We need a benchtop automatic chemistry analyzer for small hospital labs and vets. They run blood panels by hand or send them out. It takes serum from 13 x 75 mm tubes, doses it with reagent, mixes, and reads the colour change at ten or more wavelengths from 340 to 800 nm. I want 200 tests an hour, with at least 40 samples and 50 reagents on board. Reagents stay at 2 to 8 °C in a lab that can reach 28 °C. Reactions run at 37 °C, the slowest for half an hour. Samples are 2 to 70 µl, reagents up to 350 µl. It must wash its own cuvettes, because customers won't pay for disposables.

It stands on a normal 750 mm deep lab bench, hoses and plugs included, and may take 1.1 m of its width. People load it standing, so the loading level should be no more than 350 mm above the bench. Keep it under 85 kg. Supply is 220 V and 300 W at most. A PC runs it over a network cable; water and waste cans stand next to it. It has to pass IEC 61010, and it must stop moving when someone opens it. The lab should be able to change cuvettes and the light source itself.

We'll build about 400 a year. Parts and assembly should come in under 3,000 dollars, so watch tooling on anything big. We have our own assembly hall and a general machine shop. Outside we can get sheet metal, castings, extrusions, mouldings, formed plastics, printed parts, foam, springs, optics and circuit boards, as any instrument maker can.

**Design reasoning**

**Eighteen seconds a test**

200 tests an hour leaves 18 s for each. A half-hour reaction therefore keeps 100 cuvettes busy, and washing needs a few more. I take 120 cuvettes: less four in the wash, 116 x 18 s = 34.8 min.

Can one pipetting arm keep up? A test with one reagent needs two doses. At full speed the needle travels about 800 mm up and down (4.0 s at 200 mm/s) and swings about 230° (1.3 s at 180°/s). The piston moves 900 µl for the reagent and its air, and 140 µl for the sample (3.5 s at 300 µl/s). With two rinses of a second each that makes 11 s. The other 7 s must cover ramps, settling and whatever the moves leave of 4.7 s of warming at 10 W; if they do, a second arm isn't worth its cost.

**One cold ring, one warm ring**

A concentric layout would be narrower. But it wraps a 37 °C ring round the cold store and needs two nested rotors with a large bearing. I set the rings side by side, 390 mm apart, and use the same spindle for both. On the left, a tray carries 49 tubes and 28 pairs of bottles. On the right, the cuvettes stand on a 155 mm radius.

The needle could run on a straight slide between the rings, with about 153 mm of travel. That puts a rail and its grease above open reagents. A swinging arm with 134.5 mm reach, standing behind the gap, reaches the samples, both bottle rings, its rinse well and the cuvettes. Only its 12 mm shaft passes through the deck.

The deck lies at 300 mm. Drives, pumps and coolers fill the space below. Supplies and main boards hang in a tower behind, above the pumps and valves.

**What holds it in line**

Everything that must meet stands on one 10 mm aluminium plate, routed and drilled in one program; dowels locate arm units and slides. The plate weighs about 14 kg before its holes. A steel plate of equal stiffness would be 7 mm thick and weigh 28 kg, which takes the machine to 89 kg and over the limit. Bent steel frames close the ends.

The tightest swinging tool is the stirring paddle: 3.1 mm wide in a cuvette about 5 mm wide near the floor, so 0.9 mm a side.

**Turning, swinging, lifting**

*Carousels.* 4 kg of bottles and tubes at about 0.12 m, with the tray, gives 0.07 kg m². Reaching 150°/s in 0.2 s takes 0.9 N m. A 1.2 N m stepper through a 6:1 toothed belt is rated at 4 N m there. One cuvette pitch, 3°, is ten full motor steps. Two 6004 bearings carry the spindle. Their inner spacer is 0.02 mm shorter than the outer, so that the clamp screw, set to about 3 kN, can preload them, once fits and clearance class are chosen to leave less axial play than that. A slotted disc reports position.

*Arms.* Probe and stirrer share one unit. The probe's arm, about 0.15 kg, needs under 0.1 N m to reach 180°/s in 0.1 s; the 4:1 belt is rated at 1 N m. A ball spline lets the shaft lift while it turns. The lift moves about 0.5 kg, so 7 N with acceleration, against 38 N rated. There is no brake, so a long spring is to keep the arm from falling when power is off; its rate has still to be worked out. The probe's lowest point is 2 mm above a bottle's floor; raised for travel, it clears the reagent cover by 5 mm. Three screws hold each unit's foot from above: one on an ear beside the arm head, two reached with a long key through holes in it. Screwed from below, a unit could be changed only by tipping the machine, and 75 kg can crush a hand. With deck and cold pot off, the probe's unit lifts out. The stirrer's can follow once the cuvette rotor and heated channel are off too: its swing motor reaches about 21 mm under the tower, so it must come forward before it goes up.

*Wash head and dosing pump.* Both use the same design of screw slide. With an 8 mm lead it gives 90 N for a half-kilogram head. With a 2 mm lead it gives 180 N for a 4 mm ceramic plunger, on which 1 bar presses with only 1.3 N plus seal friction. One full step is 0.126 µl, so 2 µl is 16 steps. The largest reagent dose plus 100 µl of air needs 36 mm of the 45 mm stroke.

**Cold, warm and dry**

The cold store is a spun aluminium pot in 10 mm foam. Wall and floor cover about 0.21 m², so they leak 0.7 W/K, or 17 W from 28 °C to 5 °C, before cover and deck. The cabinet's air is warmer still. Two thermoelectric modules, fed 36 W each, must pump all that out. Each sink, at 0.4 K/W, runs at least 18 K above the room, so the modules work across more than 40 K. What they still pump there has to be set against the whole leak; if it falls short, the foam must grow thicker or the sinks larger. A compressor would have power to spare, but adds mass and cost.

The cuvettes run dry in a heated aluminium groove with 1 mm of air each side; a water bath would be steadier but needs changing and can leak. Warming 350 µl from 5 to 37 °C takes 47 J, so a 10 W heater beside the needle does most of it. The air drawn after each reagent dose pulls the liquid into that heater.

**Reading on the fly**

At 150°/s a cuvette shows clear window to the 2.8 mm beam for about 5 ms. A filter wheel reads one colour per pass. I split the light over twelve photodiodes and read all colours in one pass. The path inside the cuvette is about 5.9 mm at beam height.

Four wash needles empty, flush, empty and dry. A fifth, short one takes off the overflow. The dryer carries a plastic wiper 0.17 mm off the walls at the floor.

**400 a year**

The cost aim settles the skins. If an injection tool for the 950 mm front costs 80,000 dollars, it puts 200 dollars on every machine in the first year. I vacuum form the front and round covers, bend the lid hot over a form, and rout or laser cut flat ABS. Injection moulding goes only to small pieces: cuvette segments (2,400 a year), their clamps and the arm covers. Brackets are laser cut and bent; bearing housings are turned; arm frames are milled. Motors, rails, belts, splines, pumps, valves, coolers and supplies are bought.

**Wires, hoses and order of work**

Probe tube and leads go down the hollow shaft into a slack loop; 150° of swing needs no rotary joint. Rinse wells, heated channel and cold pot each drain by gravity to their own port. The four suction pumps share one collector.

Frames go on the base first, then spindles, pumps, arms and slides; then photometer, channel, pot and wells, which are leak tested. Tower, skins, rotors, deck, arm tops, rear panels and lid follow. Two 250 N struts hold the lid open. Shut, they give about 8 N m against roughly 16 N m of lid weight, so it stays down.

**Check against the brief**

- 200 tests an hour: with one reagent, 11 s of moves in 18 s; to be tested with ramps and warming. A second full dose takes nearly all the rest before any warming, so such tests miss the rate; the buyer must say whether they count. If they do, the machine needs a second pipetting arm.
- On board: met, 49 samples and 56 bottles, one of which holds detergent.
- 2 to 8 °C in a 28 °C lab: not shown; the coolers' sum comes first, then a test; my first worry.
- 37 °C: to be tested. Half an hour: met, 34.8 min.
- Volumes: met for stroke and step; accuracy at 2 µl to be tested.
- Wavelengths: met, twelve from 340 to 800 nm, if the cuvettes' acrylic is a grade that passes 340 nm.
- Washing its own cuvettes: built in; carry-over to be tested.
- Width: met, 954 mm over screw heads. Depth: met, 620 mm over the hose ports, which leaves 130 mm for plugs and bent hoses.
- Loading level: met, 300 mm.
- Mass: met by estimate, 75 kg.
- 220 V, 300 W: loads other than the steppers add up to about 220 W, before the supplies' losses. Whether the other 80 W cover those, eight steppers and the sump's pump has to be worked out, then tested. If not, the controller must hold heaters back while the drives run.
- Network and water can: met, with sockets and ports at the rear. Waste can: missed next to the machine; it must stand lower than the bench, since four drains run by gravity from ports 70 mm above it. A small sump with a float switch and a pump must lift them into a can on the bench; its place and watts have to be worked out.
- IEC 61010: to be tested. Stopping when opened: missed, since an open lid halts the drives through the controller, not a hard-wired circuit. A lid switch and relay that stay safe after a single fault must cut the 24 V to both drive boards and the paddle motor; the drives then have to home afresh. The side panel in front of the lamp has no switch, and needs one in the same circuit. Places and wiring for all have to be worked out.
- Changes by the lab: met. Each cuvette segment has two thumb screws; the lamp has two, behind a side panel with three screws.
- 3,000 dollars: not costed; parts and assembly have to be priced before release. Shared units, formed skins and open-loop motors serve it.

Two more weak spots stay open. The arms have no encoders, so a lost step shows only at the home switch; the controller must check there after every dose. And the wiper's small gap relies on well-moulded cuvettes; the tolerances of cuvette, wiper and carousel have to be added up against its 0.17 mm.

**Lid circuit and waste sump**

The model that follows has neither of these yet. Both hold up its release: the first because hands are at risk, the sump because the brief puts the can beside the machine.

design.py (build123d, millimetres) builds the pieces and their assembly, and ends with product, the parts list, where each made piece names the folder of its shop programs. Its other words: bodies: what moves as one, the first standing still; joins: how the copies of a body hold; joints: a tree, each at 0 in the pose drawn; stops: copies that meet at the end of a range; loops: pins that close a linkage; couples: gears, screws, belts and cables; springs: their two ends; cables: drawn only; order: each copy with the way it comes from, and how far; show: about six seconds of the product at work; beside: lies by the product; yearly: how many are made in a year; spec: the ratings, loads, sizes and flows of such a product; drives: what moves each axis; tools: tool points with their payload. Part 1 of 6:

FILE: design.py
"""Benchtop automatic chemistry analyzer, 200 tests an hour: two carousels, a pipetting arm, a stirrer and a wash head under a lid."""

from collections import defaultdict
from functools import cache
from math import acos, asin, atan2, cos, degrees, dist, pi, radians, sin, tan

from build123d import *


UP, DOWN, RIGHT, LEFT, BACK, FORE = (0, 0, 1), (0, 0, -1), (1, 0, 0), (-1, 0, 0), (0, 1, 0), (0, -1, 0)
CUT = Mode.SUBTRACT
SIDES = (1, -1)  # right, left
CLEAR = {2: 2.4, 3: 3.4, 4: 4.5, 5: 5.5, 8: 9}  # clearance holes, ISO 273 medium
CAP_HEAD = {2: 3.8, 3: 5.5, 4: 7, 5: 8.5, 8: 13}  # ISO 4762
HEX_KEY = {2: 1.5, 3: 2.5, 4: 3, 5: 4, 8: 6}
SUNK_HEAD = {3: 1.86, 4: 2.48, 5: 3.1}  # ISO 10642: height of the cone
CLINCH = {3: (4.2, 6.3, 1.5), 4: (5.4, 7.9, 2)}  # clinch nuts: hole, body, height
LEAD_IN = 0.4


def polar(r, angle, about=(0, 0)):
    return about[0] + r * cos(radians(angle)), about[1] + r * sin(radians(angle))


def ring(r, count, first=0):
    return [polar(r, first + 360 * k / count) for k in range(count)]


def grid(dx, dy, about=(0, 0)):
    return [(about[0] + i * dx / 2, about[1] + j * dy / 2) for i in SIDES for j in SIDES]


def on_z(points, z):
    return [(x, y, z) for x, y in points]


def on_y(points, y):
    return [(x, y, z) for x, z in points]


def on_x(points, x):
    return [(x, y, z) for y, z in points]


def placed(frame, points):
    """Plan points of a unit, in the frame that the unit stands in."""
    return [tuple((frame * Pos(*p)).position)[:2] for p in points]


# ---------------------------------------------------------------- cabinet
HALF_WIDTH, REAR, HEIGHT = 475, 300, 515
SKIN_FOOT = 30  # the skins' lower edge, above the bench
BASE_T = 10
BASE = SKIN_FOOT + BASE_T
DECK, DECK_T = 300, 8
UNDER = DECK - DECK_T
DECK_FRONT, DECK_HALF, SEAM = -250, 415, 0.5
DECK_SPLIT_X = -10
TOWER, TOWER_FACE, PANEL_T = 510, 212, 1.5
CHEEK_T, CHEEK_FOOT = 15, 275
INNER = HALF_WIDTH - CHEEK_T
CHEEK_KNEE, CHEEK_NOSE, CHEEK_TOE, CHEEK_R = (TOWER_FACE, 403), (-143, 391), (-160, DECK), 45
SIDE_T, SILL_TOP, CHEEK_EDGE = 5, 52, 3
SWITCH_WELL, SWITCH_WELL_SIZE, SWITCH_PITCH = (-175, 178), (48, 92), 46
SIDE_VENTS = [(170, 100 + 16 * k) for k in range(9)]
FRONT_SHEET, FRONT_T, FRONT_DRAFT, FRONT_EDGE = 5, 4, 3, 6  # the sheet thins as it is formed
FRONT_BOW, FRONT_CORNER, FRONT_LOWER = -300, -293, -281
CREASE_END, CREASE_SAG, CREASE_HEIGHT = 266, 45, 28
GRIP_WIDTH, GRIP_HEIGHT, GRIP_R, GRIP_FLOOR = 280, 48, 42, -279
FRAME_T, FRAME_FRONT, FLANGE = 2, -246, 24
FRAME_WINDOWS = [(-206, -15, 272), (25, 255, 250)]  # from, to and top; the lamp is changed through the first
FEET = [(x, y) for x in (-400, 400) for y in (-180, 240)]
FRAME_BOLTS = [(INNER - 14, y) for y in (-200, 20, 250)]
EDGE_SCREWS = {1: [(403, -238), (403, 85)], -1: [(-403, -238), (-403, 190)]}
POST_SCREWS = {1: [(30, -238), (376, -20), (312, 200), (42, 203)], -1: [(-48, -238), (-42, -128), (-95, 200)]}
DECK_POST_D = 14
CHEEK_SCREWS = [(y, 281) for y in (-215, 10, 190)]
BOARD_PLATE_Y = 240
TOWER_SCREWS = [(254, z) for z in (325, 405, 485)]  # through board plate, wall and frame into the cheek
SIDE_SCREWS = [(y, 264) for y in (-214, 25, 270)]
SIDE_PEGS, GROMMET_LIP = [(y, 64) for y in (-130, 272)], 1.2
FRONT_BLOCKS = [(-236, z) for z in (70, 195)]
PORT_TOP = 100
REAR_SCREWS = [(s * (INNER - 14), z) for s in SIDES for z in (120, 240, 360, 485)]
PORT_SCREWS = [(s * (INNER - 14), z) for s in SIDES for z in (58, 88)]
INLET, NETWORK = (-380, 70), (-290, 70)
EARTH_STUD, PANEL_EARTH, CHASSIS_EARTH, WALL_EARTH = (-330, 70), (-330, 125), (-335, 225), (226, 330)  # on port plate, rear panel, base plate and the rear wall's left flange
FLOAT_SOCKETS = [(x, 70) for x in (-255, -225)]  # for the float switches of the water can and the waste can
WATER_PORTS = [(x, 70) for x in (330, -105, 400)]  # water in, the cold pot's condensate, pumped waste
DRAIN_PORTS = [(x, 70) for x in (-70, -35, 178)]  # each rinse well and the heated channel drain by a hose of their own
DOWEL_D, DOWEL_LENGTH = 4, 12  # two locate each unit on the base plate
DECK_HOLE, DECK_LIP = 19, 1.5  # for the splash collars round shafts and wash post

# ---------------------------------------------------------------- lid, about its hinge axis, shut
HINGE_Y, HINGE_Z, LID_OPEN = 209, 511, 85
HINGES = (-338, 0, 338)
HINGE_LEAF, HINGE_T, HINGE_DROP, HINGE_PITCH = (44, 12), 2.5, -9.5, 30
LID_T, LID_TOP, LID_GAP = 5, HEIGHT - HINGE_Z, 3
LID_FLAT, LID_R = 270, 229
LID_FOOT = DECK + LID_GAP - HINGE_Z
LID_BEAM, LID_BEAM_T, LIP_T, LIP_WIDTH = 55, 20, 12, 30
LID_BEND = degrees(acos((LID_FOOT + LIP_T - LID_TOP + LID_R) / (LID_R - LID_T)))  # the shell ends on the lip
PANE = (322, 92, 49, 22, 38)  # what one looks through: half width, start, end angle, rear and front corner radius
PANE_SEAT = (340, 74, 54, 36, 55)
PANE_BAND = (360, 56, 58, 50, 72)
BUMPER_X, BUMPER_Y, LID_SWITCH = 6.5, -235, (6, 20)  # a magnet under the left bumper works a reed switch in the side cheek
STRUT_X, STRUT_LOW, STRUT_HIGH = 446, (-45, 321), (-38, -11)  # the struts carry the lid down to 17 degrees, and below that let it close
STRUT_TUBE, STRUT_STROKE, BRACKET_PITCH, BRACKET_T = 180, 60, 28, 3
EAR_OFFSET, EAR_T, EAR_WIDTH, EAR_LEG = 13, 4, 32, 18  # the ears take the struts' pull when the open lid is pushed
EAR_SCREWS = [(-EAR_OFFSET - 8, s * 9) for s in SIDES]
LID = Pos(0, HINGE_Y, HINGE_Z) * Rot(-LID_OPEN, 0, 0)
STRUT_TOP = tuple((LID * Pos(0, *STRUT_HIGH)).position)[1:]
STRUT_LENGTH = dist(STRUT_TOP, STRUT_LOW)

# ---------------------------------------------------------------- carousels
REAGENT_AXIS, CUVETTE_AXIS = (-205, -30), (185, -30)
REAGENT_WELL_D, CUVETTE_WELL_D = 324, 350
REAGENT, CUVETTE = Pos(*REAGENT_AXIS), Pos(*CUVETTE_AXIS)
ROUND_COVER_D, ROUND_COVER_T = 346, 2.8
ROUND_COVERS = {"reagent": (7, 226, 214, 13), "cuvette": (10, 296, 260, 31)}  # height of the brim; foot, crown and height of the raised middle
NEEDLE_PORT, WASH_NOTCH = 10, (142, 64)  # width of the needles' ports; start radius and width of the notch round the wash head
COVER_PEGS, PEG_LENGTH = [polar(166.5, a) for a in (60, 180, 290)], 15  # unevenly spaced, so that a cover goes on one way only
B6004, B6805, B6001 = (20, 42, 12), (25, 37, 7), (12, 28, 8)
SPINDLE_LOW, SPINDLE_HIGH, SPINDLE_COLLAR, SPINDLE_STEP, SPINDLE_NECK, SPINDLE_TOP = 60, 110, 116, 184, 199, 226
SPINDLE_SPIGOT = 50  # centres the housing in the base plate
SPINDLE_BOLTS, CAP_BOLTS, DISC_BOLTS = ring(38, 4, 45), ring(26, 4), ring(26, 3, 60)
WHEEL_TEETH, PINION_TEETH, CAROUSEL_CENTRES = 120, 20, 126  # HTD 3M, belt 480 long
WHEEL_WIDTH = 15
DISC_Z, DISC_R = SPINDLE_COLLAR + WHEEL_WIDTH, 75
DISC_SENSORS = [(84, 21), (81, -21)]  # radius and angle of the posts' faces: position, zero
SENSOR_POST_SCREWS = (6, 18)
MOTOR_23_FACE, SADDLE_T = 106, 3
SADDLE_BOLTS = grid(102, 36, (0, CAROUSEL_CENTRES))
POT_FLOOR, POT_R, POT_T, POT_CORNER, POT_NECK, FOAM_T = 175, 161, 2, 8, 30, 10
POT_RIM, RIM_SEAL_T, SPINDLE_FELT = UNDER - 2, 3, (44, 19.8, 3)  # the deck squeezes the rim's seal by a third
POT_POSTS, POT_DRAIN, POT_SENSOR, POST_D = ring(135, 4, 45), polar(125, 10), polar(125, -10), 20
COOLERS = [Rot(0, 0, a) * Pos(125, 0) for a in (180, 270)]
COLD_BLOCK_T, PELTIER, PELTIER_T, SINK, SINK_T, FAN_80_T = 12, 40, 4, 80, 44, 25
SINK_Z, POT_BOSS_T, SEAL_WASHER_T = POT_FLOOR - POT_T - COLD_BLOCK_T - PELTIER_T, 8, 0.8
COOLER_SCREWS, FAN_80_SCREWS = [(0, -26), (0, 26)], grid(71.5, 71.5)
COLD_BLOCK_LENGTH, COOLER_GASKET_T, PELTIER_LEADS = 60, 8, (4, 2.5)  # the gasket is squeezed to 6 between sink and floor foam; the leads' offset and height
SINK_CUT_OUT = (0, -SINK / 2, -20)
TRAY_FLOOR, TRAY_T, TRAY_GRID, TRAY_R = 200, 3, 255, 157
GRID_T, LOW_GRID = 2, 8  # a second grid holds the bottles' feet
GRIP_PIN = (9.5, 0)
SAMPLES, SAMPLE_R, SECTORS = 49, 146, 28
OUTER_BOTTLE, INNER_BOTTLE = (94, 130, 122), (50, 90, 82)  # from, to and neck radius
BOTTLE_TOP, SECTOR_FIRST = 283, -4
TRAY_POSTS = ring(135, 7, SECTOR_FIRST + 180 / SECTORS)
DRIVE_PIN = polar(26, 180)
LOADED_SECTORS = (0, 2, 4, 5, 7, 10, 12, 15, 18, 22, 25)
ROTOR_Z, ROTOR_T, ROTOR_R = 286, 6, 146
ROTOR_TOP = ROTOR_Z + ROTOR_T
ROTOR_BOLTS = ring(26, 4, 45)
CUVETTES, CUVETTE_R, LIGHT_PATH, CUVETTE_WALL, CUVETTE_DEPTH = 120, 155, 6, 1.5, 24.5
SEGMENT_T, SEGMENT_INNER, SEGMENT_TAB = 2, 122, (2, 20, 8)
SEGMENTS = [Rot(0, 0, 31.5 + 60 * k) for k in range(6)]
THUMB_SCREWS, SEGMENT_PINS = [polar(133, a) for a in (-15, 15)], [polar(133, a) for a in (-25, 24)]
DIAL_R, ROTOR_COVER_R = 120, 105
CHANNEL_Z, CHANNEL_IN, CHANNEL_OUT, CHANNEL_GAP = 260, 142, 173, 11
CHANNEL_DRAIN = polar(CUVETTE_R, 112)  # a spill runs off before it reaches the cuvettes or the light's way
CHANNEL_POSTS, CHANNEL_SENSORS = ring(CUVETTE_R, 3), [polar(166, a) for a in (-8, 8)]
OPTICS, BEAM_Z, BENCH_Z, BENCH_T = CUVETTE * Rot(0, 0, -39), 272.5, 238, 8
BENCH_POSTS, LAMP_CUT_OUT = [(104, 0), (238, -15)], (200, 0)
LAMP_HOUSE, LAMP_HOUSE_WIDTH, LAMP_PLENUM = (176, 226), 44, 8
LAMP_HOUSE_SCREWS, PICKUP_SCREWS = [(184, -14), (218, 6)], [(129, -7), (129, 7)]
LAMP_SCREWS, LAMP_FAN = [(s * 16, BEAM_Z - 14) for s in SIDES], (203, 266)
LAMP_BORE, LAMP_SCREW_SHOULDER = 20, 25  # the screws' heads stand free, beyond the terminal block and the bench's end
FAN_40_SCREWS = grid(32, 32, LAMP_FAN)[1:3]
LAMP_DUCT_D, LAMP_DUCT_WALL, LAMP_DUCT_R, LAMP_DUCT_RUN = 32, 1.5, 80, 10
LAMP_DUCT = OPTICS * Pos(LAMP_FAN[0], LAMP_HOUSE_WIDTH / 2 + 0.5, LAMP_FAN[1])
LAMP_DUCT_DROP = LAMP_FAN[1] - LAMP_DUCT_R - SKIN_FOOT
DETECTOR, DETECTOR_SIZE = Pos(215, -200, BASE), (130, 76, 40)
DETECTOR_FEET, DETECTOR_LID_SCREWS, DETECTOR_BOARD_SCREWS = [(-50, 0), (50, 0)], grid(120, 66), grid(82, 42)
DIODE_Y, DIODE_PITCH, FIBRE_Z, FILTER_SCREWS = -18.5, 6, 30, [(-25, 25), (25, 25)]
FILTER_FACE = 4 - DETECTOR_SIZE[1] / 2

# ---------------------------------------------------------------- swing-and-lift unit, about its shaft
PROBE_AXIS, STIRRER_AXIS = (-24, 85), (53, 140)
PROBE_UNIT, STIRRER_UNIT = Pos(*PROBE_AXIS), Pos(*STIRRER_AXIS) * Rot(0, 0, -25)
FOOT_T, PLATE_T = 8, 10
FOOT_TOP = BASE + FOOT_T
ARM_X, SPINE_Y, HEAD_Z = (-44, 37), 32, 236
HEAD_TOP = HEAD_Z + PLATE_T
ARM_FOOT_BOLTS, ARM_DOWELS = [(-49, 22), (32, -6), (32, 21)], [(14, -14), (-22, 18)]  # the first stands beside the arm head, the others under key holes in it
SPINE_FOOT_BOLTS, SPINE_HEAD_BOLTS = ([(x, SPINE_Y + PLATE_T / 2) for x in xs] for xs in ((-34, 7), (-28, 28)))
RAIL_X, RAIL_START, RAIL_LENGTH, BLOCK_HEIGHT = -17, 50, 175, 13  # MGN12
BLOCK_SCREWS = grid(20, 15)
SPRING_ROD, SPRING_ROD_D, ROD_END, ROD_SEAT = (-34, -2), 14, 8, 4
CARRIAGE_Z, CARRIAGE_T, BACK_PLATE, BACK_PLATE_T = 204, 20, 26, 7
BALANCE_COIL, BALANCE_WIRE, BALANCE_POCKET = 16.9, 1, 12
BALANCE_LENGTH = CARRIAGE_Z - CARRIAGE_T + BALANCE_POCKET - FOOT_TOP
BLOCK_DROP = CARRIAGE_T + BACK_PLATE / 2
RETAINERS = ring(17.5, 2, 45)
LIFT_X, LIFT_MOTOR_Z, IDLER_Z, LIFT_BELT_Y = 16, 70, 225, 22  # GT2 belt, 350 long
GT2_R, GT2_T, GT2_WIDTH = 6.1, 1.4, 6
LIFT_TAKE_UP, BELT_SQUEEZE = 3.5, 0.3
CLAMP_X = LIFT_X + GT2_R + GT2_T
CLAMP_SCREWS, FLAG_Y = [(6, -15), (15, -15)], -14
BUFFER_X, BUFFER_D, BUFFER_LENGTH = -38, 8, 10
RISE, PROBE_DIP, STIRRER_DIP = 20, 100, 40
HOUSING_BOLTS, HUB_SEAT = ring(25, 4, 10), HEAD_TOP - 2
SWING_TEETH, SWING_CENTRES, SWING_WHEEL_Z, SWING_FLAG_R = 80, 72.5, 266, 43  # GT2 belt, 250 long
PROBE_SWING, STIRRER_SWING = [-100, 50], [-80, 10]
STOP_R, STOP_LUG, STOP_MARGIN = 34, 260, 14  # a lug on the swing flag meets a buffer 2 degrees past each end of the swing
SWING_PLATE_T, SWING_PLATE_BOLTS, SWING_FLAG_SCREWS = 4, [(-14, 42), (14, 42)], [(-19, 0), (19, 0)]
NEMA17_HOLES, NEMA23_HOLES = grid(31, 31), grid(47.14, 47.14)
SENSOR_HOLES, SENSOR_FOOT = [(-10, 0), (10, 0)], 2
SHAFT_D, SHAFT_FOOT = 12, CARRIAGE_Z - 22
CABLE_POST, LOOP_Y, TIE_Z = (0, -58), -52, 77  # the fixed end of the slack loop from the shaft

# ---------------------------------------------------------------- probe and stirrer, x along the arm, z from the beam's underside
# needle and paddle reach the cuvette circle at 183 and 111 degrees, on the cuvettes' pitch
PROBE_REACH, PROBE_ANGLE, PROBE_BEAM_Z = 134.5, -82, 425
STIRRER_REACH, STIRRER_ANGLE, STIRRER_BEAM_Z = 80.5, 27, 355
PROBE = Pos(*PROBE_AXIS, PROBE_BEAM_Z) * Rot(0, 0, PROBE_ANGLE)
STIRRER = Pos(*STIRRER_AXIS, STIRRER_BEAM_Z) * Rot(0, 0, STIRRER_ANGLE)
BEAM_T, BEAM_WIDTH, COLLAR_D, COLLAR_T, SHAFT_IN = 6, 20, 22, 10, 4
COLLAR_SCREW_ANGLES, SHAFT_FLAT = (180, 270), 0.5  # the first set screw bears on a flat
PROBE_COVER = dict(reach=PROBE_REACH, width=32, low=31, high=46, tip=40)
STIRRER_COVER = dict(reach=STIRRER_REACH, width=27, low=21, high=34, tip=32)
COVER_WALL, COVER_END, COVER_DRAFT = 1.8, 15, 1.5
PROBE_COVER_SCREWS, STIRRER_COVER_SCREWS = [(24, -6), (66, 6)], [(22, -6), (52, 6)]
LEVEL_BOARD_SCREWS = [(PROBE_REACH - 50, 5), (PROBE_REACH - 10, -5)]
NEEDLE_D, NEEDLE_TIP, NEEDLE_TOP, NEEDLE_GIVE = 1.6, 303, 454, 4
TIP_D, TIP_OUT, TIP_IN = 0.8, 10, 4  # the probe ends in a fine tube of 0.4 bore
SHEATH_COLLAR, NEEDLE_SPRING = 2, 10
CRASH_R, CRASH_SWITCH = 5.8, (4, 5.5, 4)  # the rim of the crash flag rises into a light barrier under the level board
PREHEATER, PREHEATER_SIZE, PREHEATER_SCREWS = (PROBE_REACH - 30, 0), (30, 18, 11.5), [(-7, 0), (7, 0)]  # under the level board, next to the needle
PREHEATER_PORT = (PROBE_REACH - 18, -6)  # its tube rises through the level board
AIR_CHASE = 8  # of the plunger: 100 microlitres of air draw a dose past the 91 of needle and tube, wholly into the preheater
SHEATH_D, GUIDE_BORE, GUIDE_D, GUIDE_CLIP = 3, 3.1, 8, (6, 12, 0.7)  # DIN 6799: groove, outside, thickness
NEEDLE_CONTACT, NEEDLE_CONTACT_Z = (2.2, NEEDLE_D - 0.04, 2), 24.2
NEEDLE_SEAT = BEAM_T + 1
LEVEL_BOARD_Z = NEEDLE_SEAT + SHEATH_COLLAR + NEEDLE_SPRING
PADDLE_TIP, PADDLE_TOP, PADDLE_MOTOR_SCREWS = 311, 350, [(STIRRER_REACH, y) for y in (-5.5, 5.5)]
PADDLE_D, PADDLE_BLADE = 1.6, 12
WELL_CUP_Y, WELL_CUP_D, WELL_CUP_FLOOR, WELL_WEIR = 6.2, 5.1, 13, 38  # water rises in a cup beside the drain, and spills over 4 above the fullest cuvette's level
RINSE_WELLS = [Pos(*polar(PROBE_REACH, PROBE_ANGLE, PROBE_AXIS)) * Rot(0, 0, PROBE_ANGLE),  # the needle empties into the drain, and swings on to the cup
               Pos(*polar(STIRRER_REACH, STIRRER_ANGLE, STIRRER_AXIS)) * Pos(0, -WELL_CUP_Y)]  # the paddle rests over the cup
WELL_D, WELL_BOWL, WELL_BODY, WELL_SEAT, WELL_BRACKET_REACH = 21, 18, 32, 252, 32
WELL_INLET, WELL_FLAT, WELL_DRAIN, WELL_TAIL = (11, WELL_CUP_Y, WELL_CUP_FLOOR + 3), 12, 5.5, 22
WELL_BRACKET_BOLTS = [(WELL_BRACKET_REACH + x, 0) for x in (19, 35)]

# ---------------------------------------------------------------- screw slide of wash head and dosing pump, about its rod
WASH_ANGLE, WASH_POST_R = 40.5, 205
WASH_AXIS = polar(WASH_POST_R, WASH_ANGLE, CUVETTE_AXIS)
WASH_UNIT, PUMP_UNIT = Pos(*WASH_AXIS), Pos(-135, 230) * Rot(0, 0, 90)
SCREW_Y, SLIDE_SPINE_Y, SLIDE_HALF, SHELF_Z, SLIDE_TOP = 19, 46, 23, 94, 203
SLIDE_FOOT_BOLTS, SLIDE_DOWELS = grid(74, 30, (0, 30)), [(s * 37, 30) for s in SIDES]
SLIDE_SPINE_BOLTS = [(x, SLIDE_SPINE_Y + PLATE_T / 2) for x in (-15, 15)]
SHELF_SCREWS = [(x, SHELF_Z + FOOT_T / 2) for x in (-8, 8)]
SLIDE_RAIL_START, SLIDE_RAIL_LENGTH = 102.5, 100
SLIDER_Z, SLIDER_HALF, SLIDE_RISE, SLIDE_DIP = 186, 15, 7, 38
NUT_SCREWS, SLIDE_FLAG_SCREWS = [(x, SCREW_Y) for x in (-8, 8)], [(-3, -5), (7, -5)]
SLIDE_BUFFERS = [(10.5, 28.5), (-11.5, 28.8)]  # lower, upper
WASH_LEAD, PUMP_LEAD, PLUNGER_D, BUSH_FLANGE = 8, 2, 4, (22, 2)
PUMP_HEAD, PUMP_HEAD_HEIGHT, PUMP_HEAD_SCREWS = 34, 64, [(-12, 12), (12, 12), (-12, -12)]
PUMP_VALVE_Z, PORT_DEPTH = 48, 9.5
SEAL_D, SEAL_T, SEAL_FLANGE, GLAND_DEPTH, SEAL_NIP = 7, 2.8, (10, 0.5), 3.5, 0.04  # the head clamps the seal's flange, so that it can't shuttle and alter a dose
WASH_POST_D, WASH_Z, WASH_T, WASH_STEP, WASH_BOSS = 14, 352, 5, 6, 8
TONGUE, TONGUE_H, TONGUE_PLAY = 8, 3, 0.03  # a tongue at each end of the post keys it to slider and carrier
WASH = Pos(*WASH_AXIS, WASH_Z) * Rot(0, 0, WASH_ANGLE)  # x points away from the cuvette ring
WASH_STATIONS = [Pos(-WASH_POST_R, 0) * Rot(0, 0, 360 / CUVETTES * (k - 1.5)) * Pos(CUVETTE_R, 0) for k in range(4)]  # empty, flush, empty, dry
WASH_NEEDLES = [tuple(at.position)[:2] for at in WASH_STATIONS]
WASH_FRONT, WASH_HALF, WASH_WALL, WASH_GUIDE = -58, 19, 5, 6  # the sheaths' square collars slide on a wall that follows the cuvette circle
WASH_COLLAR, WIPER, WIPER_LEAD_IN = (-3.5, WASH_WALL - 0.1, 7.5), (5.5, 4.6, 10), 0.8  # the wiper passes 0.17 off the cuvette's walls at its floor
WIPER_BORE, WIPER_LIFT = NEEDLE_D - 0.05, 0.4  # the drying needle stops this much higher than the others, so that air sweeps the floor into it
OVERFLOW_D, OVERFLOW_X, OVERFLOW_Z = NEEDLE_D, (-4.75, -1.8), (36, -9, -25)  # beside the flushing needle: top, jog and tip, which dips 5 under the cuvette's rim
OVERFLOW_BEND, OVERFLOW_R = 25, 5
OVERFLOW_HOLE = placed(WASH_STATIONS[1], [(OVERFLOW_X[0], 0)])
BARRIER_SCREW, BARRIER_T = (-33.5, 0), 7
WASH_WALL_TOP = WASH_T + SHEATH_COLLAR + NEEDLE_SPRING
WASH_CAP_SCREWS = [(-41, y) for y in (-12, 12)]
WASH_TIP, WASH_NEEDLE_TOP, TUBE_GUIDE_X, TUBE_GUIDE_SCREW = 307.6, 392, 29, (17, 0)

# ---------------------------------------------------------------- fluids and electrics
PUMPS = [Pos(x, 215, BASE) for x in (222, 272, 408)]  # water, rinse, waste
VACUUM_PUMPS = [Pos(x, y, BASE) for x, y in ((357, 215), (335, 40))]  # drying, overflow
PUMP_IN, PUMP_OUT = (7, -24, 48), (-7, -24, 48)
WATER_HEATER, WATER_HEATER_FEET = Pos(245, 160, BASE), [(-30, 0), (30, 0)]
PUMP_FEET = [(-19, 0), (19, 0)]
MANIFOLD, MANIFOLD_SIZE = Pos(120, 252, BASE), (80, 36, 20)
MANIFOLD_BOLTS, VALVE_XS, VALVE_SCREWS = [(-35, -9), (35, -9)], (-22, 0, 22), [(0, -11), (0, 11)]
VALVE_PORT = 3
COLLECTOR = Pos(20, 275, BASE)  # joins what the four suction pumps deliver
COLLECTOR_SIZE, COLLECTOR_INLETS, COLLECTOR_BOLTS = (68, 24, 16), (-18, -6, 6, 18), [(-28, -6.5), (28, -6.5)]
RACK = Location(Plane((0, BOARD_PLATE_Y + PANEL_T, 0), x_dir=LEFT, z_dir=BACK))  # x runs to the left, y up, z to the rear
BIG_SUPPLY, SMALL_SUPPLY = (97, 159, 30), (82, 99, 30)
SUPPLIES = [((380, 410), BIG_SUPPLY), ((270, 410), BIG_SUPPLY), ((165, 380), SMALL_SUPPLY)]
MAINS_BLOCK, MAINS_BLOCK_SCREWS = (165, 470), [(-22, 0), (22, 0)]
MAINS_POLES, POLE_Z = (-12, -4, 4, 12), 8  # live, switched live, neutral, earth
DRIVE_BOARDS, DRIVE_BOARD = [(35, 370), (-125, 370)], (140, 80)
TOWER_FANS, FAN_60_T, FAN_60_PITCH = [(45 - x, z - 11) for x, z in DRIVE_BOARDS], 15, 50  # on the rear panel, each facing a carousel's driver
CONTROL_BOARD_AT, CONTROL_BOARD = (-320, 385), (200, 110)
BOARD_T, BOARD_LIFT, BOARD_EDGE = 1.6, 8, 5
DRIVE_PLUGS = {"power": (-61, 12), "ribbon": (-36, 31), "fan": (24, 14), **{f"motor {k + 1}": (-45 + 30 * k, -33) for k in range(4)}, **{f"switch {k + 1}": (-4 + 13 * k, 33) for k in range(5)}}
CONTROL_PLUGS = {"power": (91, -14), "coolers": (76, -46), "heater": (56, -46), "fan 1": (42, -47), "fan 2": (32, -47), "paddle": (14, -47),
                 **{f"pump {k + 1}": (-12 - 10 * k, -47) for k in range(4)}, **{f"valve {k + 1}": (-52 - 10 * k, -47) for k in range(4)},
                 "drive 1": (68, 46), "drive 2": (28, 46), "network": (-20, 44), "probe": (-46, 47), "detector": (-72, 47), "pot": (-92, 24), "channel": (-92, 12),
                 "pump 5": (23, -47), "preheater": (18, 0), "water heater": (36, 0), "lamp": (88, 8), "wash crash": (-50, -8), "lid": (-63, -8), "water can": (-74, -8), "waste can": (-85, -8)}
LEVEL_PLUG, NEEDLE_PLUG, DETECTOR_PLUG = (PROBE_REACH - 55, -4), (PROBE_REACH - 12, 4.5), (20, 17)


def board_holes(size, about=(0, 0)):
    middle = [(about[0], about[1] + s * (size[1] / 2 - BOARD_EDGE)) for s in SIDES if size[0] > 150]
    return grid(size[0] - 2 * BOARD_EDGE, size[1] - 2 * BOARD_EDGE, about) + middle


def supply_holes(size, about=(0, 0)):
    return [(about[0] + s * (size[0] / 2 - 8), about[1] + s * (size[1] / 2 + 5)) for s in SIDES]


def rail_holes(start, length, every=1):
    """MGN12 rail: holes at 25."""
    return [start + 12.5 + 25 * k for k in range(0, length // 25, every)]


# ================================================================ features
def aimed(point, way):
    return Location(Plane(point, z_dir=way))


def block(x0, x1, y0, y1, z0, z1, mode=Mode.ADD):
    with Locations(((x0 + x1) / 2, (y0 + y1) / 2, (z0 + z1) / 2)):
        Box(abs(x1 - x0), abs(y1 - y0), abs(z1 - z0), mode=mode)


def bosses(points, d, length, way=UP, mode=Mode.ADD):
    with Locations(*[aimed(p, way) for p in points]):
        Cylinder(d / 2, length, align=(Align.CENTER, Align.CENTER, Align.MIN), mode=mode)


def holes(points, d, depth, way=DOWN):
    bosses(points, d, depth, way, CUT)


def sunk_holes(points, d, depth, way=DOWN):
    """Clearance holes with the countersink of ISO 10642."""
    holes(points, CLEAR[d], depth, way)
    with Locations(*[aimed(p, way) for p in points]):
        Cone(d / 2 + SUNK_HEAD[d], d / 2, SUNK_HEAD[d], align=(Align.CENTER, Align.CENTER, Align.MIN), mode=CUT)


def outline(*corners):
    """A face through corners (x, y), or (x, y, radius) where the corner is round."""
    points, runs = [Vector(*c[:2]) for c in corners], []
    for k, (corner, here) in enumerate(zip(corners, points)):
        if len(corner) < 3 or not corner[2]:
            runs.append((here, here, None))
            continue
        a, b = (points[k - 1] - here).normalized(), (points[(k + 1) % len(points)] - here).normalized()
        half = acos(a.dot(b)) / 2
        start, end = here + a * (corner[2] / tan(half)), here + b * (corner[2] / tan(half))
        runs.append((start, end, Edge.make_three_point_arc(start, here + (a + b).normalized() * (corner[2] / sin(half) - corner[2]), end)))
    edges = []
    for (_, end, arc), (start, _, _) in zip(runs, runs[1:] + runs[:1]):
        edges += [arc] * (arc is not None) + ([Edge.make_line(end, start)] if (start - end).length > 1e-6 else [])
    face = Face(Wire(edges))
    return face if face.normal_at().Z > 0 else -face


def pad(face, start, end, plane=Plane.XY, mode=Mode.ADD, taper=0):
    """Extrudes a sketch that lies on plane, from start to end along the plane's normal."""
    extrude(plane.offset(start) * face, abs(end - start), dir=plane.z_dir * (1 if end > start else -1), mode=mode, taper=taper)


def oblong(x0, x1, y0, y1, r=0):
    return outline((x0, y0, r), (x1, y0, r), (x1, y1, r), (x0, y1, r))


def lathe(*profile, mode=Mode.ADD):
    """Revolves a half section, given as (diameter, z) or (diameter, z, radius), about z."""
    revolve(Plane.XZ * outline(*[(p[0] / 2, *p[1:]) for p in profile]), Axis.Z, mode=mode)


def sector(r0, r1, half_angle):
    a, b = ([polar(r, s * half_angle) for s in (-1, 0, 1)] for r in (r1, r0))
    return Face(Wire([Edge.make_three_point_arc(*a), Edge.make_line(a[2], b[2]), Edge.make_three_point_arc(*b[::-1]), Edge.make_line(b[0], a[0])]))


def flange(corner, out, fold, length, width, t):
    """A flange with a bend radius of one thickness. corner: where the outer faces would meet; out: the web's way toward it; fold: the flange's way."""
    plane = Plane(corner, x_dir=out, z_dir=Vector(out).cross(Vector(fold)))
    pad(outline((-2 * t, 0), (0, 0, 2 * t), (0, width), (-t, width), (-t, t, t), (-2 * t, t)), -length / 2, length / 2, plane)


def ring_part(outside, bore, height):
    with BuildPart() as part:
        bosses([(0, 0, 0)], outside, height)
        holes([(0, 0, height)], bore, height)
    return part.part


def post(d, length, thread, depth):
    """A length of bar, tapped at both ends."""
    with BuildPart() as part:
        bosses([(0, 0, 0)], d, length)
        holes([(0, 0, 0)], thread, depth, UP)
        holes([(0, 0, length)], thread, depth)
    return part.part


def is_ridge(shape, edge):
    """Whether two faces meet at an edge in an outside corner."""
    at = edge.position_at(0.5)
    a, b = [face.normal_at(at) for face in shape.faces() if any(edge.is_same(e) for e in face.edges())]
    return a.get_angle(b) > 45 and not shape.is_inside(at + (a - b) * 0.2)


def left_hand(shape):
    with BuildPart() as part:
        add(shape)
        mirror(about=Plane.YZ, mode=Mode.REPLACE)
    return part.part


# ================================================================ cabinet
def base_holes():
    """Tapped M5 holes for what is bolted from above, and clearance holes for what is screwed from below."""
    tapped = [(s * x, y) for s in SIDES for x, y in FRAME_BOLTS]
    for frames, points in (((REAGENT, CUVETTE), SPINDLE_BOLTS + SADDLE_BOLTS), (RINSE_WELLS, WELL_BRACKET_BOLTS), ((WASH_UNIT, PUMP_UNIT), SLIDE_FOOT_BOLTS), ((PROBE_UNIT, STIRRER_UNIT), ARM_FOOT_BOLTS)):
        tapped += [p for frame in frames for p in placed(frame, points)]
    through = POST_SCREWS[1] + POST_SCREWS[-1] + placed(REAGENT, POT_POSTS) + placed(CUVETTE, CHANNEL_POSTS) + placed(OPTICS, BENCH_POSTS)
    through += placed(PROBE_UNIT, [CABLE_POST]) + placed(STIRRER_UNIT, [CABLE_POST])
    through += [p for frame in (REAGENT, CUVETTE) for r, a in DISC_SENSORS for p in placed(frame, [polar(r + x, a) for x in SENSOR_POST_SCREWS])]
    return tapped, through


def base_dowels():
    return [p for frames, points in (((PROBE_UNIT, STIRRER_UNIT), ARM_DOWELS), ((WASH_UNIT, PUMP_UNIT), SLIDE_DOWELS)) for frame in frames for p in placed(frame, points)]


@cache
def make_base_plate():
    tapped, through = base_holes()
    small = [p for frames, points in ((PUMPS + VACUUM_PUMPS, PUMP_FEET), ([COLLECTOR], COLLECTOR_BOLTS), ([WATER_HEATER], WATER_HEATER_FEET)) for frame in frames for p in placed(frame, points)]
    small += placed(MANIFOLD, MANIFOLD_BOLTS) + placed(DETECTOR, DETECTOR_FEET) + [CHASSIS_EARTH]
    with BuildPart() as part:
        pad(oblong(-HALF_WIDTH + SIDE_T, HALF_WIDTH - SIDE_T, DECK_FRONT + 2, REAR - 2, 3), 0, BASE_T)
        with BuildSketch():
            with Locations(*[REAGENT * c for c in COOLERS]):  # air for the coolers
                for pitch, length in ((18, 72), (54, 47)):
                    with GridLocations(pitch, 0, 2, 1):
                        SlotOverall(length, 11, rotation=90)
        extrude(amount=BASE_T, mode=CUT)
        holes(on_z([REAGENT_AXIS, CUVETTE_AXIS], BASE_T), SPINDLE_SPIGOT, BASE_T)
        holes(on_z(placed(LAMP_DUCT, [(0, LAMP_DUCT_RUN + LAMP_DUCT_R)]), BASE_T), LAMP_DUCT_D + 0.2, BASE_T)
        holes(on_z(base_dowels(), BASE_T), DOWEL_D - 0.02, BASE_T)
        holes(on_z(FEET, BASE_T), 8, BASE_T)
        holes(on_z(tapped, BASE_T), 5, BASE_T)
        holes(on_z(small, BASE_T), 4, BASE_T)
        holes(on_z(through, BASE_T), CLEAR[4], BASE_T)
    return part.part


@cache
def make_end_frame_right():
    t, back, side = FRAME_T, REAR - PANEL_T, Plane.YZ
    low, high, rear = BASE + 2 * t, UNDER - 2 * t, back - 2 * t
    with BuildPart() as part:
        pad(outline((FRAME_FRONT, low), (rear, low), (rear, TOWER), (TOWER_FACE, TOWER), (TOWER_FACE, high - 4, 1.9), (TOWER_FACE - 4, high - 4, 1.9),
                    (TOWER_FACE - 4, high), (FRAME_FRONT, high)), INNER - t, INNER, side)
        for y0, y1, top in FRAME_WINDOWS:
            pad(oblong(y0, y1, 85, top, 15), INNER - t, INNER, side, CUT)
        flange((INNER, (FRAME_FRONT + rear) / 2, BASE), DOWN, LEFT, rear - FRAME_FRONT, FLANGE, t)
        flange((INNER, (FRAME_FRONT + TOWER_FACE - 4) / 2, UNDER), UP, LEFT, TOWER_FACE - 4 - FRAME_FRONT, 66, t)
        flange((INNER, back, (low + TOWER - 4) / 2), BACK, LEFT, TOWER - 4 - low, FLANGE, t)
        holes(on_z(FRAME_BOLTS, BASE + t), CLEAR[5], t)
        holes(on_z({(abs(x), y) for s in SIDES for x, y in EDGE_SCREWS[s]}, UNDER), CLINCH[4][0], t)
        holes(on_y([p for p in REAR_SCREWS + PORT_SCREWS if p[0] > 0], back), CLINCH[4][0], t, FORE)
        holes(on_x(SIDE_SCREWS, INNER), CLINCH[4][0], t, LEFT)
        holes(on_x(CHEEK_SCREWS + TOWER_SCREWS + FRONT_BLOCKS, INNER), 5.5, t, LEFT)
        holes(on_x(SIDE_PEGS, INNER), 8.5, t, LEFT)
    return part.part


@cache
def make_end_frame_left():
    return left_hand(make_end_frame_right())


@cache
def make_rear_wall():  # masked round its earth stud
    t, half = PANEL_T, INNER - FRAME_T
    top = TOWER - 2 * t
    with BuildPart() as part:
        block(-half + 2 * t, half - 2 * t, TOWER_FACE, TOWER_FACE + t, UNDER + 1, top)
        flange((0, TOWER_FACE, TOWER), UP, BACK, 2 * half - 4 * t, REAR - TOWER_FACE, t)
        for s in SIDES:
            flange((s * half, TOWER_FACE, (UNDER + 1 + top) / 2), (s, 0, 0), BACK, top - UNDER - 1, BOARD_PLATE_Y + FLANGE - TOWER_FACE, t)
            holes(on_x(TOWER_SCREWS, s * half), 5.5, t, (-s, 0, 0))
        holes(on_y(hinge_screws(HINGE_Z), TOWER_FACE), CLEAR[3], t, BACK)
        holes(on_x([WALL_EARTH], -half), 4, t, RIGHT)
    return part.part


def hinge_screws(z=0):
    return [(x + s * HINGE_PITCH / 2, z + HINGE_DROP) for x in HINGES for s in SIDES]


@cache
def make_hinge_bar():  # bonded to the wall behind the hinges, which it stiffens
    with BuildPart() as part:
        block(-380, 380, 0, 8, HINGE_DROP - 15, HINGE_DROP + 5)
        holes(on_y(hinge_screws(), 0), 3, 8, BACK)
    return part.part


def rack_holes():
    standoffs = [p for at in DRIVE_BOARDS for p in board_holes(DRIVE_BOARD, at)] + board_holes(CONTROL_BOARD, CONTROL_BOARD_AT)
    nuts = [p for at, size in SUPPLIES for p in supply_holes(size, at)] + placed(Pos(*MAINS_BLOCK), MAINS_BLOCK_SCREWS)
    return standoffs, nuts


@cache
def make_board_plate():
    t, half, low, high = PANEL_T, INNER - FRAME_T - PANEL_T, 304, 502
    standoffs, nuts = rack_holes()
    with BuildPart() as part:
        block(-half + 2 * t, half - 2 * t, low, high, -t, 0)
        flange((0, low - 2 * t, -t), FORE, UP, 2 * half - 4 * t, 12, t)
        for s in SIDES:
            flange((s * half, (low + high) / 2, -t), (s, 0, 0), UP, high - low, FLANGE, t)
            holes([(s * half, z, y - BOARD_PLATE_Y - t) for y, z in TOWER_SCREWS], 5.5, t, (-s, 0, 0))
        holes(on_z(standoffs + nuts, 0), CLINCH[3][0], t)
    return part.part


@cache
def make_rear_panel():  # service panel
    wide, narrow, top = HALF_WIDTH - SIDE_T - SEAM, INNER - SEAM, TOWER - PANEL_T - SEAM
    right = [(wide, PORT_TOP + SEAM, 2), (wide, CHEEK_FOOT - SEAM, 2), (narrow, CHEEK_FOOT - SEAM), (narrow, top, 2)]
    with BuildPart() as part:
        with BuildSketch():
            add(outline(*right, *[(-p[0], *p[1:]) for p in right[::-1]]))
            with Locations((-270, 420), (-270, 190), (270, 190)):
                with GridLocations(70, 14, 4, 6):
                    SlotOverall(56, 4, mode=CUT)
            with Locations(*TOWER_FANS):
                for pitch, length in ((7, 56), (21, 52), (35, 42), (49, 26)):
                    with GridLocations(0, pitch, 1, 2):
                        SlotOverall(length, 4, mode=CUT)
        extrude(amount=PANEL_T)
        holes(on_z([p for at in TOWER_FANS for p in grid(FAN_60_PITCH, FAN_60_PITCH, at)], PANEL_T), CLEAR[4], PANEL_T)
        holes(on_z(REAR_SCREWS, PANEL_T), 5.5, PANEL_T)
        holes(on_z([PANEL_EARTH], PANEL_T), CLEAR[4], PANEL_T)
    return part.part


@cache
def make_port_plate():
    wide = HALF_WIDTH - SIDE_T - SEAM
    with BuildPart() as part:
        with BuildSketch():
            add(oblong(-wide, wide, SKIN_FOOT, PORT_TOP, 2))
            with Locations(INLET):
                Rectangle(47.4, 27.6, mode=CUT)  # fused IEC 60320 C14 inlet
            with Locations(NETWORK, *FLOAT_SOCKETS):
                Rectangle(15, 19.6, mode=CUT)  # keystone modules
        extrude(amount=PANEL_T)
        holes(on_z(PORT_SCREWS, PANEL_T), 5.5, PANEL_T)
        holes(on_z([EARTH_STUD], PANEL_T), CLEAR[4], PANEL_T)
        holes(on_z(WATER_PORTS + DRAIN_PORTS, PANEL_T), 10.5, PANEL_T)
    return part.part


@cache
def make_deck_post():
    return post(DECK_POST_D, UNDER - BASE, 4, 14)


def deck_panel(side):
    gap = side * SEAM / 2
    split = [(DECK_SPLIT_X, DECK_FRONT), (DECK_SPLIT_X, PROBE_AXIS[1] - 45), (PROBE_AXIS[0], PROBE_AXIS[1] - 20), (PROBE_AXIS[0], TOWER_FACE - SEAM)]
    screws = on_z(EDGE_SCREWS[side] + POST_SCREWS[side], DECK_T)
    with BuildPart() as part:
        pad(outline(*[(x + gap, y, 20 * (0 < k < 3)) for k, (x, y) in enumerate(split)], (side * DECK_HALF, TOWER_FACE - SEAM), (side * DECK_HALF, DECK_FRONT)), 0, DECK_T)
        holes(on_z([CUVETTE_AXIS if side > 0 else REAGENT_AXIS], DECK_T), CUVETTE_WELL_D if side > 0 else REAGENT_WELL_D, DECK_T)
        holes(on_z(placed(REAGENT, COVER_PEGS), DECK_T), 4.5, DECK_T)
        holes(on_z([PROBE_AXIS, STIRRER_AXIS, WASH_AXIS], DECK_T), DECK_HOLE, DECK_T)
        holes(on_z([tuple(at.position)[:2] for at in RINSE_WELLS], DECK_T), WELL_D + 2, DECK_T)
        holes(on_z(placed(WASH, [(TUBE_GUIDE_X, 0)]), DECK_T), 16, DECK_T)
        holes(screws, 5.5, DECK_T)
        holes(screws, 10, 5)
    return part.part


@cache
def make_deck_left():
    return deck_panel(-1)


@cache
def make_deck_right():
    return deck_panel(1)


@cache
def make_deck_ledge():
    with BuildPart() as part:
        block(0, INNER - DECK_HALF - 2 * SEAM, DECK_FRONT, TOWER_FACE - SEAM, 0, DECK_T)
    return part.part


def bracket_screws(about):
    return [(about[0] + s * BRACKET_PITCH / 2, about[1]) for s in SIDES]


@cache
def make_side_cheek_right():
    with BuildPart() as part:
        pad(outline((REAR, CHEEK_FOOT), (REAR, TOWER, 4), (TOWER_FACE, TOWER), (*CHEEK_KNEE, CHEEK_R), (*CHEEK_NOSE, CHEEK_R), (*CHEEK_TOE, 3.5),
                    (DECK_FRONT, DECK), (DECK_FRONT, CHEEK_FOOT)), 0, CHEEK_T, Plane.YZ)
        fillet(part.faces().sort_by(Axis.X)[-1].edges(), CHEEK_EDGE)
        holes(on_x(CHEEK_SCREWS + TOWER_SCREWS + bracket_screws(STRUT_LOW), 0), 4, 12, RIGHT)
    return part.part


@cache
def make_side_cheek_left():
    with BuildPart() as part:
        add(left_hand(make_side_cheek_right()))
        holes([(-BUMPER_X, BUMPER_Y, CHEEK_FOOT)], LID_SWITCH[0] + 0.1, LID_SWITCH[1], UP)
    return part.part


def side_panel(switches):
    with BuildPart() as part:
        with BuildSketch(Plane.YZ):
            add(oblong(DECK_FRONT, REAR, SILL_TOP + 2 * SEAM, CHEEK_FOOT - 2 * SEAM, 2))
            with Locations(*SIDE_VENTS):
                SlotOverall(150, 5, mode=CUT)
            if switches:
                with Locations(SWITCH_WELL):
                    RectangleRounded(*SWITCH_WELL_SIZE, 4, mode=CUT)
        extrude(amount=SIDE_T)
        holes(on_x(SIDE_SCREWS, 0), 5.5, SIDE_T, RIGHT)
    return part.part


@cache
def make_side_panel_left():
    return side_panel(True)


@cache
def make_side_panel_right():
    return side_panel(False)


@cache
def make_side_sill():  # under the side panel; bonded to the base plate's edge, and of its metal, so that both grow alike
    with BuildPart() as part:
        pad(oblong(DECK_FRONT, REAR, SKIN_FOOT, SILL_TOP, 2), 0, SIDE_T, Plane.YZ)
    return part.part

@cache
def make_switch_well():
    width, height = SWITCH_WELL_SIZE
    with BuildPart() as part:
        pad(oblong(-width / 2 - 6, width / 2 + 6, -height / 2 - 6, height / 2 + 6, 5), -10, 0)
        pad(oblong(-width / 2, width / 2, -height / 2, height / 2, 4), -8, 0, mode=CUT)
        for s in SIDES:  # cut-outs for rocker switches, 19 x 12.7, with room in the corners
            pad(oblong(-7, 7, s * SWITCH_PITCH / 2 - 9.9, s * SWITCH_PITCH / 2 + 9.9, 1.6), -10, -8, mode=CUT)
    return part.part


@cache
def make_side_peg():  # plugs into a grommet of the frame, so that the panel comes off from outside
    with BuildPart() as part:
        lathe((0, -6), (3.4, -6), (5.4, -3.5), (5.4, GROMMET_LIP), (16, GROMMET_LIP), (16, CHEEK_T - SIDE_T), (0, CHEEK_T - SIDE_T))
    return part.part


@cache
def make_front_block():
    with BuildPart() as part:
        block(-7.5, 7.5, FRONT_LOWER + FRONT_T - FRONT_BLOCKS[0][0], 10, -15, 15)
        holes([(-7.5, 0, 0)], 4, 15, RIGHT)
    return part.part


@cache
def front_body(wall, back=DECK_FRONT - SEAM, edge=FRONT_EDGE):
    """The front skin as a solid, wall inside its outer face: a flat apron, a bowed band with a sagging crease, and the grip recess."""
    rim, slope, facing = DECK_FRONT - SEAM, tan(radians(FRONT_DRAFT)), Plane.XZ
    grown = (back - rim) * slope - wall
    sections = []
    for x in (-HALF_WIDTH - 5, 0, HALF_WIDTH + 5):
        share = 1 - (x / HALF_WIDTH) ** 2
        band, crease = FRONT_CORNER + (FRONT_BOW - FRONT_CORNER) * share, CREASE_END - CREASE_SAG * share
        lift = wall * tan(atan2(FRONT_LOWER - band, CREASE_HEIGHT) / 2)
        sections.append(Plane.YZ.offset(x) * outline((back + 1, 0), (back + 1, DECK + 10), (band + wall, DECK + 10), (band + wall, crease + lift),
                                                     (FRONT_LOWER + wall, crease - CREASE_HEIGHT + lift), (FRONT_LOWER + wall, 0)))
    with BuildPart() as part:
        pad(oblong(-HALF_WIDTH - grown, HALF_WIDTH + grown, SKIN_FOOT - grown, DECK + grown, 12 + grown), -back, -FRONT_BOW + 5, facing, taper=FRONT_DRAFT)
        loft(sections, mode=Mode.INTERSECT)
        half, low, r = GRIP_WIDTH / 2 + wall, DECK - GRIP_HEIGHT - wall, GRIP_R + wall
        pad(outline((-half, low, r), (half, low, r), (half, DECK + 20), (-half, DECK + 20)), -GRIP_FLOOR - wall, -FRONT_BOW + 5, facing, CUT, taper=-5)
        ahead = [e for e in part.edges() if e.bounding_box().max.Y < GRIP_FLOOR + wall + 1 and not (e.length > 900 and e.center().Z > 100)]
        fillet([e for e in ahead if is_ridge(part.part, e)], edge - wall)
    return part.part


@cache
def make_front_skin():
    with BuildPart() as part:
        add(front_body(0))
        add(front_body(FRONT_T, DECK_FRONT + 1), mode=CUT)
    return part.part


# ================================================================ lid
def lid_point(depth, angle, tail=0):
    """A point of the lid's side profile: depth under the outer face, angle round the front bend, tail beyond it."""
    y, z = polar(LID_R - depth, 90 + angle, (-LID_FLAT, LID_TOP - LID_R))
    return polar(tail, 180 + angle, (y, z))


def rolled_corner(side, half, angle, r, depth):
    """What a round corner takes off a sheet that is cut flat and then rolled, as a sketch on the tangent plane at depth."""
    arc = [polar(r, 15 * k, (half - r, -r)) for k in range(7)]
    points = [(side * x, (LID_R - depth) * tan(s / (LID_R - LID_T))) for x, s in arc + [(half - r, 2), (half + 2, 2), (half + 2, -r)]]
    with BuildSketch(Plane((0, *lid_point(depth, angle)), x_dir=RIGHT, z_dir=(0, *polar(-1, 90 + angle))), mode=Mode.PRIVATE) as corner:
        with BuildLine():
            Spline(*points[:7])
            Polyline(*points[6:], points[0])
        make_face()
    return corner.sketch


def lid_sheet(half, start, angle, rear_r, front_r, outer, inner):
    """A sheet that follows the lid's curve, between two depths, with round corners."""
    with BuildPart() as part:
        with BuildSketch(Plane.YZ):
            with BuildLine():
                for depth in (outer, inner):
                    Line((-start, LID_TOP - depth), lid_point(depth, 0))
                    ThreePointArc(*[lid_point(depth, angle * k / 2) for k in range(3)])
                Line((-start, LID_TOP - outer), (-start, LID_TOP - inner))
                Line(lid_point(outer, angle), lid_point(inner, angle))
            make_face()
        extrude(amount=half, both=True)
        if rear_r:
            fillet(part.edges().filter_by(Axis.Z).group_by(Axis.Y)[-1], rear_r)
            for s in SIDES:
                loft([rolled_corner(s, half, angle, front_r, depth) for depth in (outer - 2, inner + 15)], ruled=True, mode=CUT)
    return part.part


@cache
def make_lid_shell():
    with BuildPart() as part:
        add(lid_sheet(INNER, 0, LID_BEND, 0, 0, 0, LID_T))
        add(lid_sheet(*PANE_SEAT, -1, LID_T + 1), mode=CUT)
        for x in HINGES:
            block(x - 9, x + 9, -4.5, 0, LID_TOP - LID_T, LID_TOP, CUT)
    return part.part


@cache
def make_window_band():
    with BuildPart() as part:
        add(lid_sheet(*PANE_BAND, LID_T, 2 * LID_T))
        add(lid_sheet(*PANE, LID_T - 1, 2 * LID_T + 1), mode=CUT)
    return part.part


@cache
def make_window():
    half, start, angle, rear_r, front_r = PANE_SEAT
    return lid_sheet(half - 1, start + 1, angle - degrees(1 / LID_R), rear_r - 1, front_r - 1, 0, LID_T)


@cache
def make_lid_cheek_right():
    def shut(y, z):
        return y - HINGE_Y - LID_GAP, z - HINGE_Z + LID_GAP

    drop = (lid_point(0, LID_BEND)[1] - LID_FOOT) / sin(radians(LID_BEND))
    with BuildPart() as part:
        pad(outline((0, LID_TOP), (-LID_FLAT - LID_R * tan(radians(LID_BEND / 2)), LID_TOP, LID_R), (*lid_point(0, LID_BEND, drop), 4), (*shut(*CHEEK_TOE), 4),
                    (*shut(*CHEEK_NOSE), CHEEK_R + 1), (*shut(*CHEEK_KNEE), CHEEK_R - 1)), 0, CHEEK_T, Plane.YZ)
        fillet(part.faces().sort_by(Axis.X)[-1].edges(), CHEEK_EDGE)
        holes([(BUMPER_X, BUMPER_Y - HINGE_Y, LID_FOOT)], 6.1, 3.1, UP)  # for the magnet, under the bumper
    return part.part


@cache
def make_lid_cheek_left():
    return left_hand(make_lid_cheek_right())


@cache
def make_lid_beam():
    top = LID_TOP - LID_T
    with BuildPart() as part:
        block(-INNER, INNER, -LID_BEAM, 0, top - LID_BEAM_T, top)
        for x in HINGES:  # mortises for the hinge leaves and their knuckles
            pad(oblong(x - 26, x + 26, -HINGE_T, 8, 3.5), top - 16, top, mode=CUT)
            pad(oblong(x - 12, x + 12, -4.5, 8, 3.5), top - 4, top, mode=CUT)
        holes(on_y(hinge_screws(), -HINGE_T), 3, 16, FORE)
        for s in SIDES:  # the struts' heads lie in notches
            near, far = s * (STRUT_X - EAR_OFFSET), s * (INNER + 5)
            pad(outline((near, -14, 3.5), (far, -14), (far, -LID_BEAM - 5), (near, -LID_BEAM - 5)), top - LID_BEAM_T, top, mode=CUT)
            holes([(s * (STRUT_X + x), STRUT_HIGH[0] + y, top - LID_BEAM_T) for x, y in EAR_SCREWS], 4, LID_BEAM_T, UP)
    return part.part


@cache
def make_lid_lip():
    corner = FRONT_CORNER - HINGE_Y
    with BuildPart() as part:
        with BuildSketch(Plane.XY.offset(LID_FOOT)):
            with BuildLine():
                ThreePointArc((-INNER, corner), (0, FRONT_BOW - HINGE_Y), (INNER, corner))
                Polyline((INNER, corner), (INNER, corner + LIP_WIDTH), (-INNER, corner + LIP_WIDTH), (-INNER, corner))
            make_face()
        extrude(amount=LIP_T)
    return part.part


def hinge_leaf(y, knuckles):
    """One leaf of the lid's hinge, whose face lies at y; knuckles: from and to along the axis."""
    with BuildPart() as part:
        with BuildSketch(Plane.XZ.offset(-y)):
            with Locations((0, HINGE_DROP)):
                SlotOverall(*HINGE_LEAF)
        extrude(amount=-HINGE_T if y > 0 else HINGE_T)
        for x0, x1 in knuckles:
            block(x0, x1, y, y + (HINGE_T if y > 0 else -HINGE_T), HINGE_DROP, -1)
            bosses([(x0, 0, 0)], 5.8, x1 - x0, RIGHT)
        sunk_holes([(s * HINGE_PITCH / 2, y, HINGE_DROP) for s in SIDES], 3, HINGE_T, BACK if y > 0 else FORE)
        if y > 0:
            bosses([(-7, 0, 0)], 2.5, 14, RIGHT)
        else:
            holes([(-7, 0, 0)], 2.56, 14, RIGHT)
    return part.part


@cache
def make_wall_hinge_leaf():
    return hinge_leaf(TOWER_FACE - HINGE_Y - HINGE_T, [(-8, -4), (4, 8)])


@cache
def make_lid_hinge_leaf():
    return hinge_leaf(0, [(-3.9, 3.9)])


def ball_socket(z):
    """The end of a strut: a socket for a 10 mm ball (DIN 71805), open to both sides."""
    with Locations((0, 0, z)):
        Sphere(7.5)
        Sphere(5.03, mode=CUT)
    holes([(-8, 0, z)], 7.5, 16, RIGHT)


@cache
def make_strut_tube():  # z runs from its ball toward the other end
    with BuildPart() as part:
        lathe((0, 5.5), (8, 5.5), (8, 14), (15, 14, 2), (15, STRUT_TUBE - 11), (13.4, STRUT_TUBE - 9, 2), (15, STRUT_TUBE - 7), (15, STRUT_TUBE, 1), (0, STRUT_TUBE))  # a rolled groove holds the rod's guide
        ball_socket(0)
        holes([(0, 0, STRUT_TUBE - 12)], 12.5, STRUT_STROKE + 8)
        holes([(0, 0, STRUT_TUBE)], 6.06, 12)
    return part.part


@cache
def make_strut_rod():
    with BuildPart() as part:
        lathe((0, STRUT_TUBE - 20), (12.4, STRUT_TUBE - 20), (12.4, STRUT_TUBE - 12), (6, STRUT_TUBE - 12), (6, STRUT_LENGTH - 20), (9, STRUT_LENGTH - 20),
              (9, STRUT_LENGTH - 5.5), (0, STRUT_LENGTH - 5.5))
        ball_socket(STRUT_LENGTH)
    return part.part


@cache
def make_strut_foot():  # the ball at the origin, the plate toward +x
    reach = INNER - STRUT_X
    with BuildPart() as part:
        with BuildSketch(Plane.YZ.offset(reach)):
            SlotOverall(BRACKET_PITCH + 14, 18)
        extrude(amount=-BRACKET_T)
        Sphere(5)
        bosses([(0, 0, 0)], 6, reach, RIGHT)
        holes(on_x(bracket_screws((0, 0)), reach), CLEAR[4], BRACKET_T, LEFT)
    return part.part


@cache
def make_strut_ear():  # the ball at the origin; toward -x an angle, which lies against the end of the beam's notch and under the beam
    under, half = LID_TOP - LID_T - LID_BEAM_T - STRUT_HIGH[1], EAR_WIDTH / 2
    with BuildPart() as part:
        pad(outline((-EAR_OFFSET - EAR_LEG, -half, 5), (EAR_T - EAR_OFFSET, -half), (EAR_T - EAR_OFFSET, half), (-EAR_OFFSET - EAR_LEG, half, 5)), under - EAR_T, under)
        pad(outline((-half, under), (half, under), (half, 8, 10), (-half, 8, 10)), -EAR_OFFSET, EAR_T - EAR_OFFSET, Plane.YZ)
        fillet(part.edges().filter_by(Axis.Y).group_by(Axis.Z)[0].sort_by(Axis.X)[-1], EAR_T)
        Sphere(5)
        bosses([(0, 0, 0)], 6, EAR_OFFSET - 1, LEFT)
        holes(on_z(EAR_SCREWS, under), CLEAR[4], EAR_T)
    return part.part


def round_cover(wall, kind, below=0):
    """Half section of a round cover, wall inside its outer face: a skirt, a brim and a raised middle."""
    rim, (brim, foot, crown, top) = ROUND_COVER_D, ROUND_COVERS[kind]
    inset = 2 * wall * tan(atan2(top - brim, (foot - crown) / 2) / 2)
    return [(0, -below), (rim - 2 * wall + below / 5, -below), (rim - 2 * wall - (brim - wall) / 5, brim - wall, 4 - wall), (foot - inset, brim - wall, 2 + wall),
            (crown - inset, top - wall, 6 - wall), (0, top - wall)]
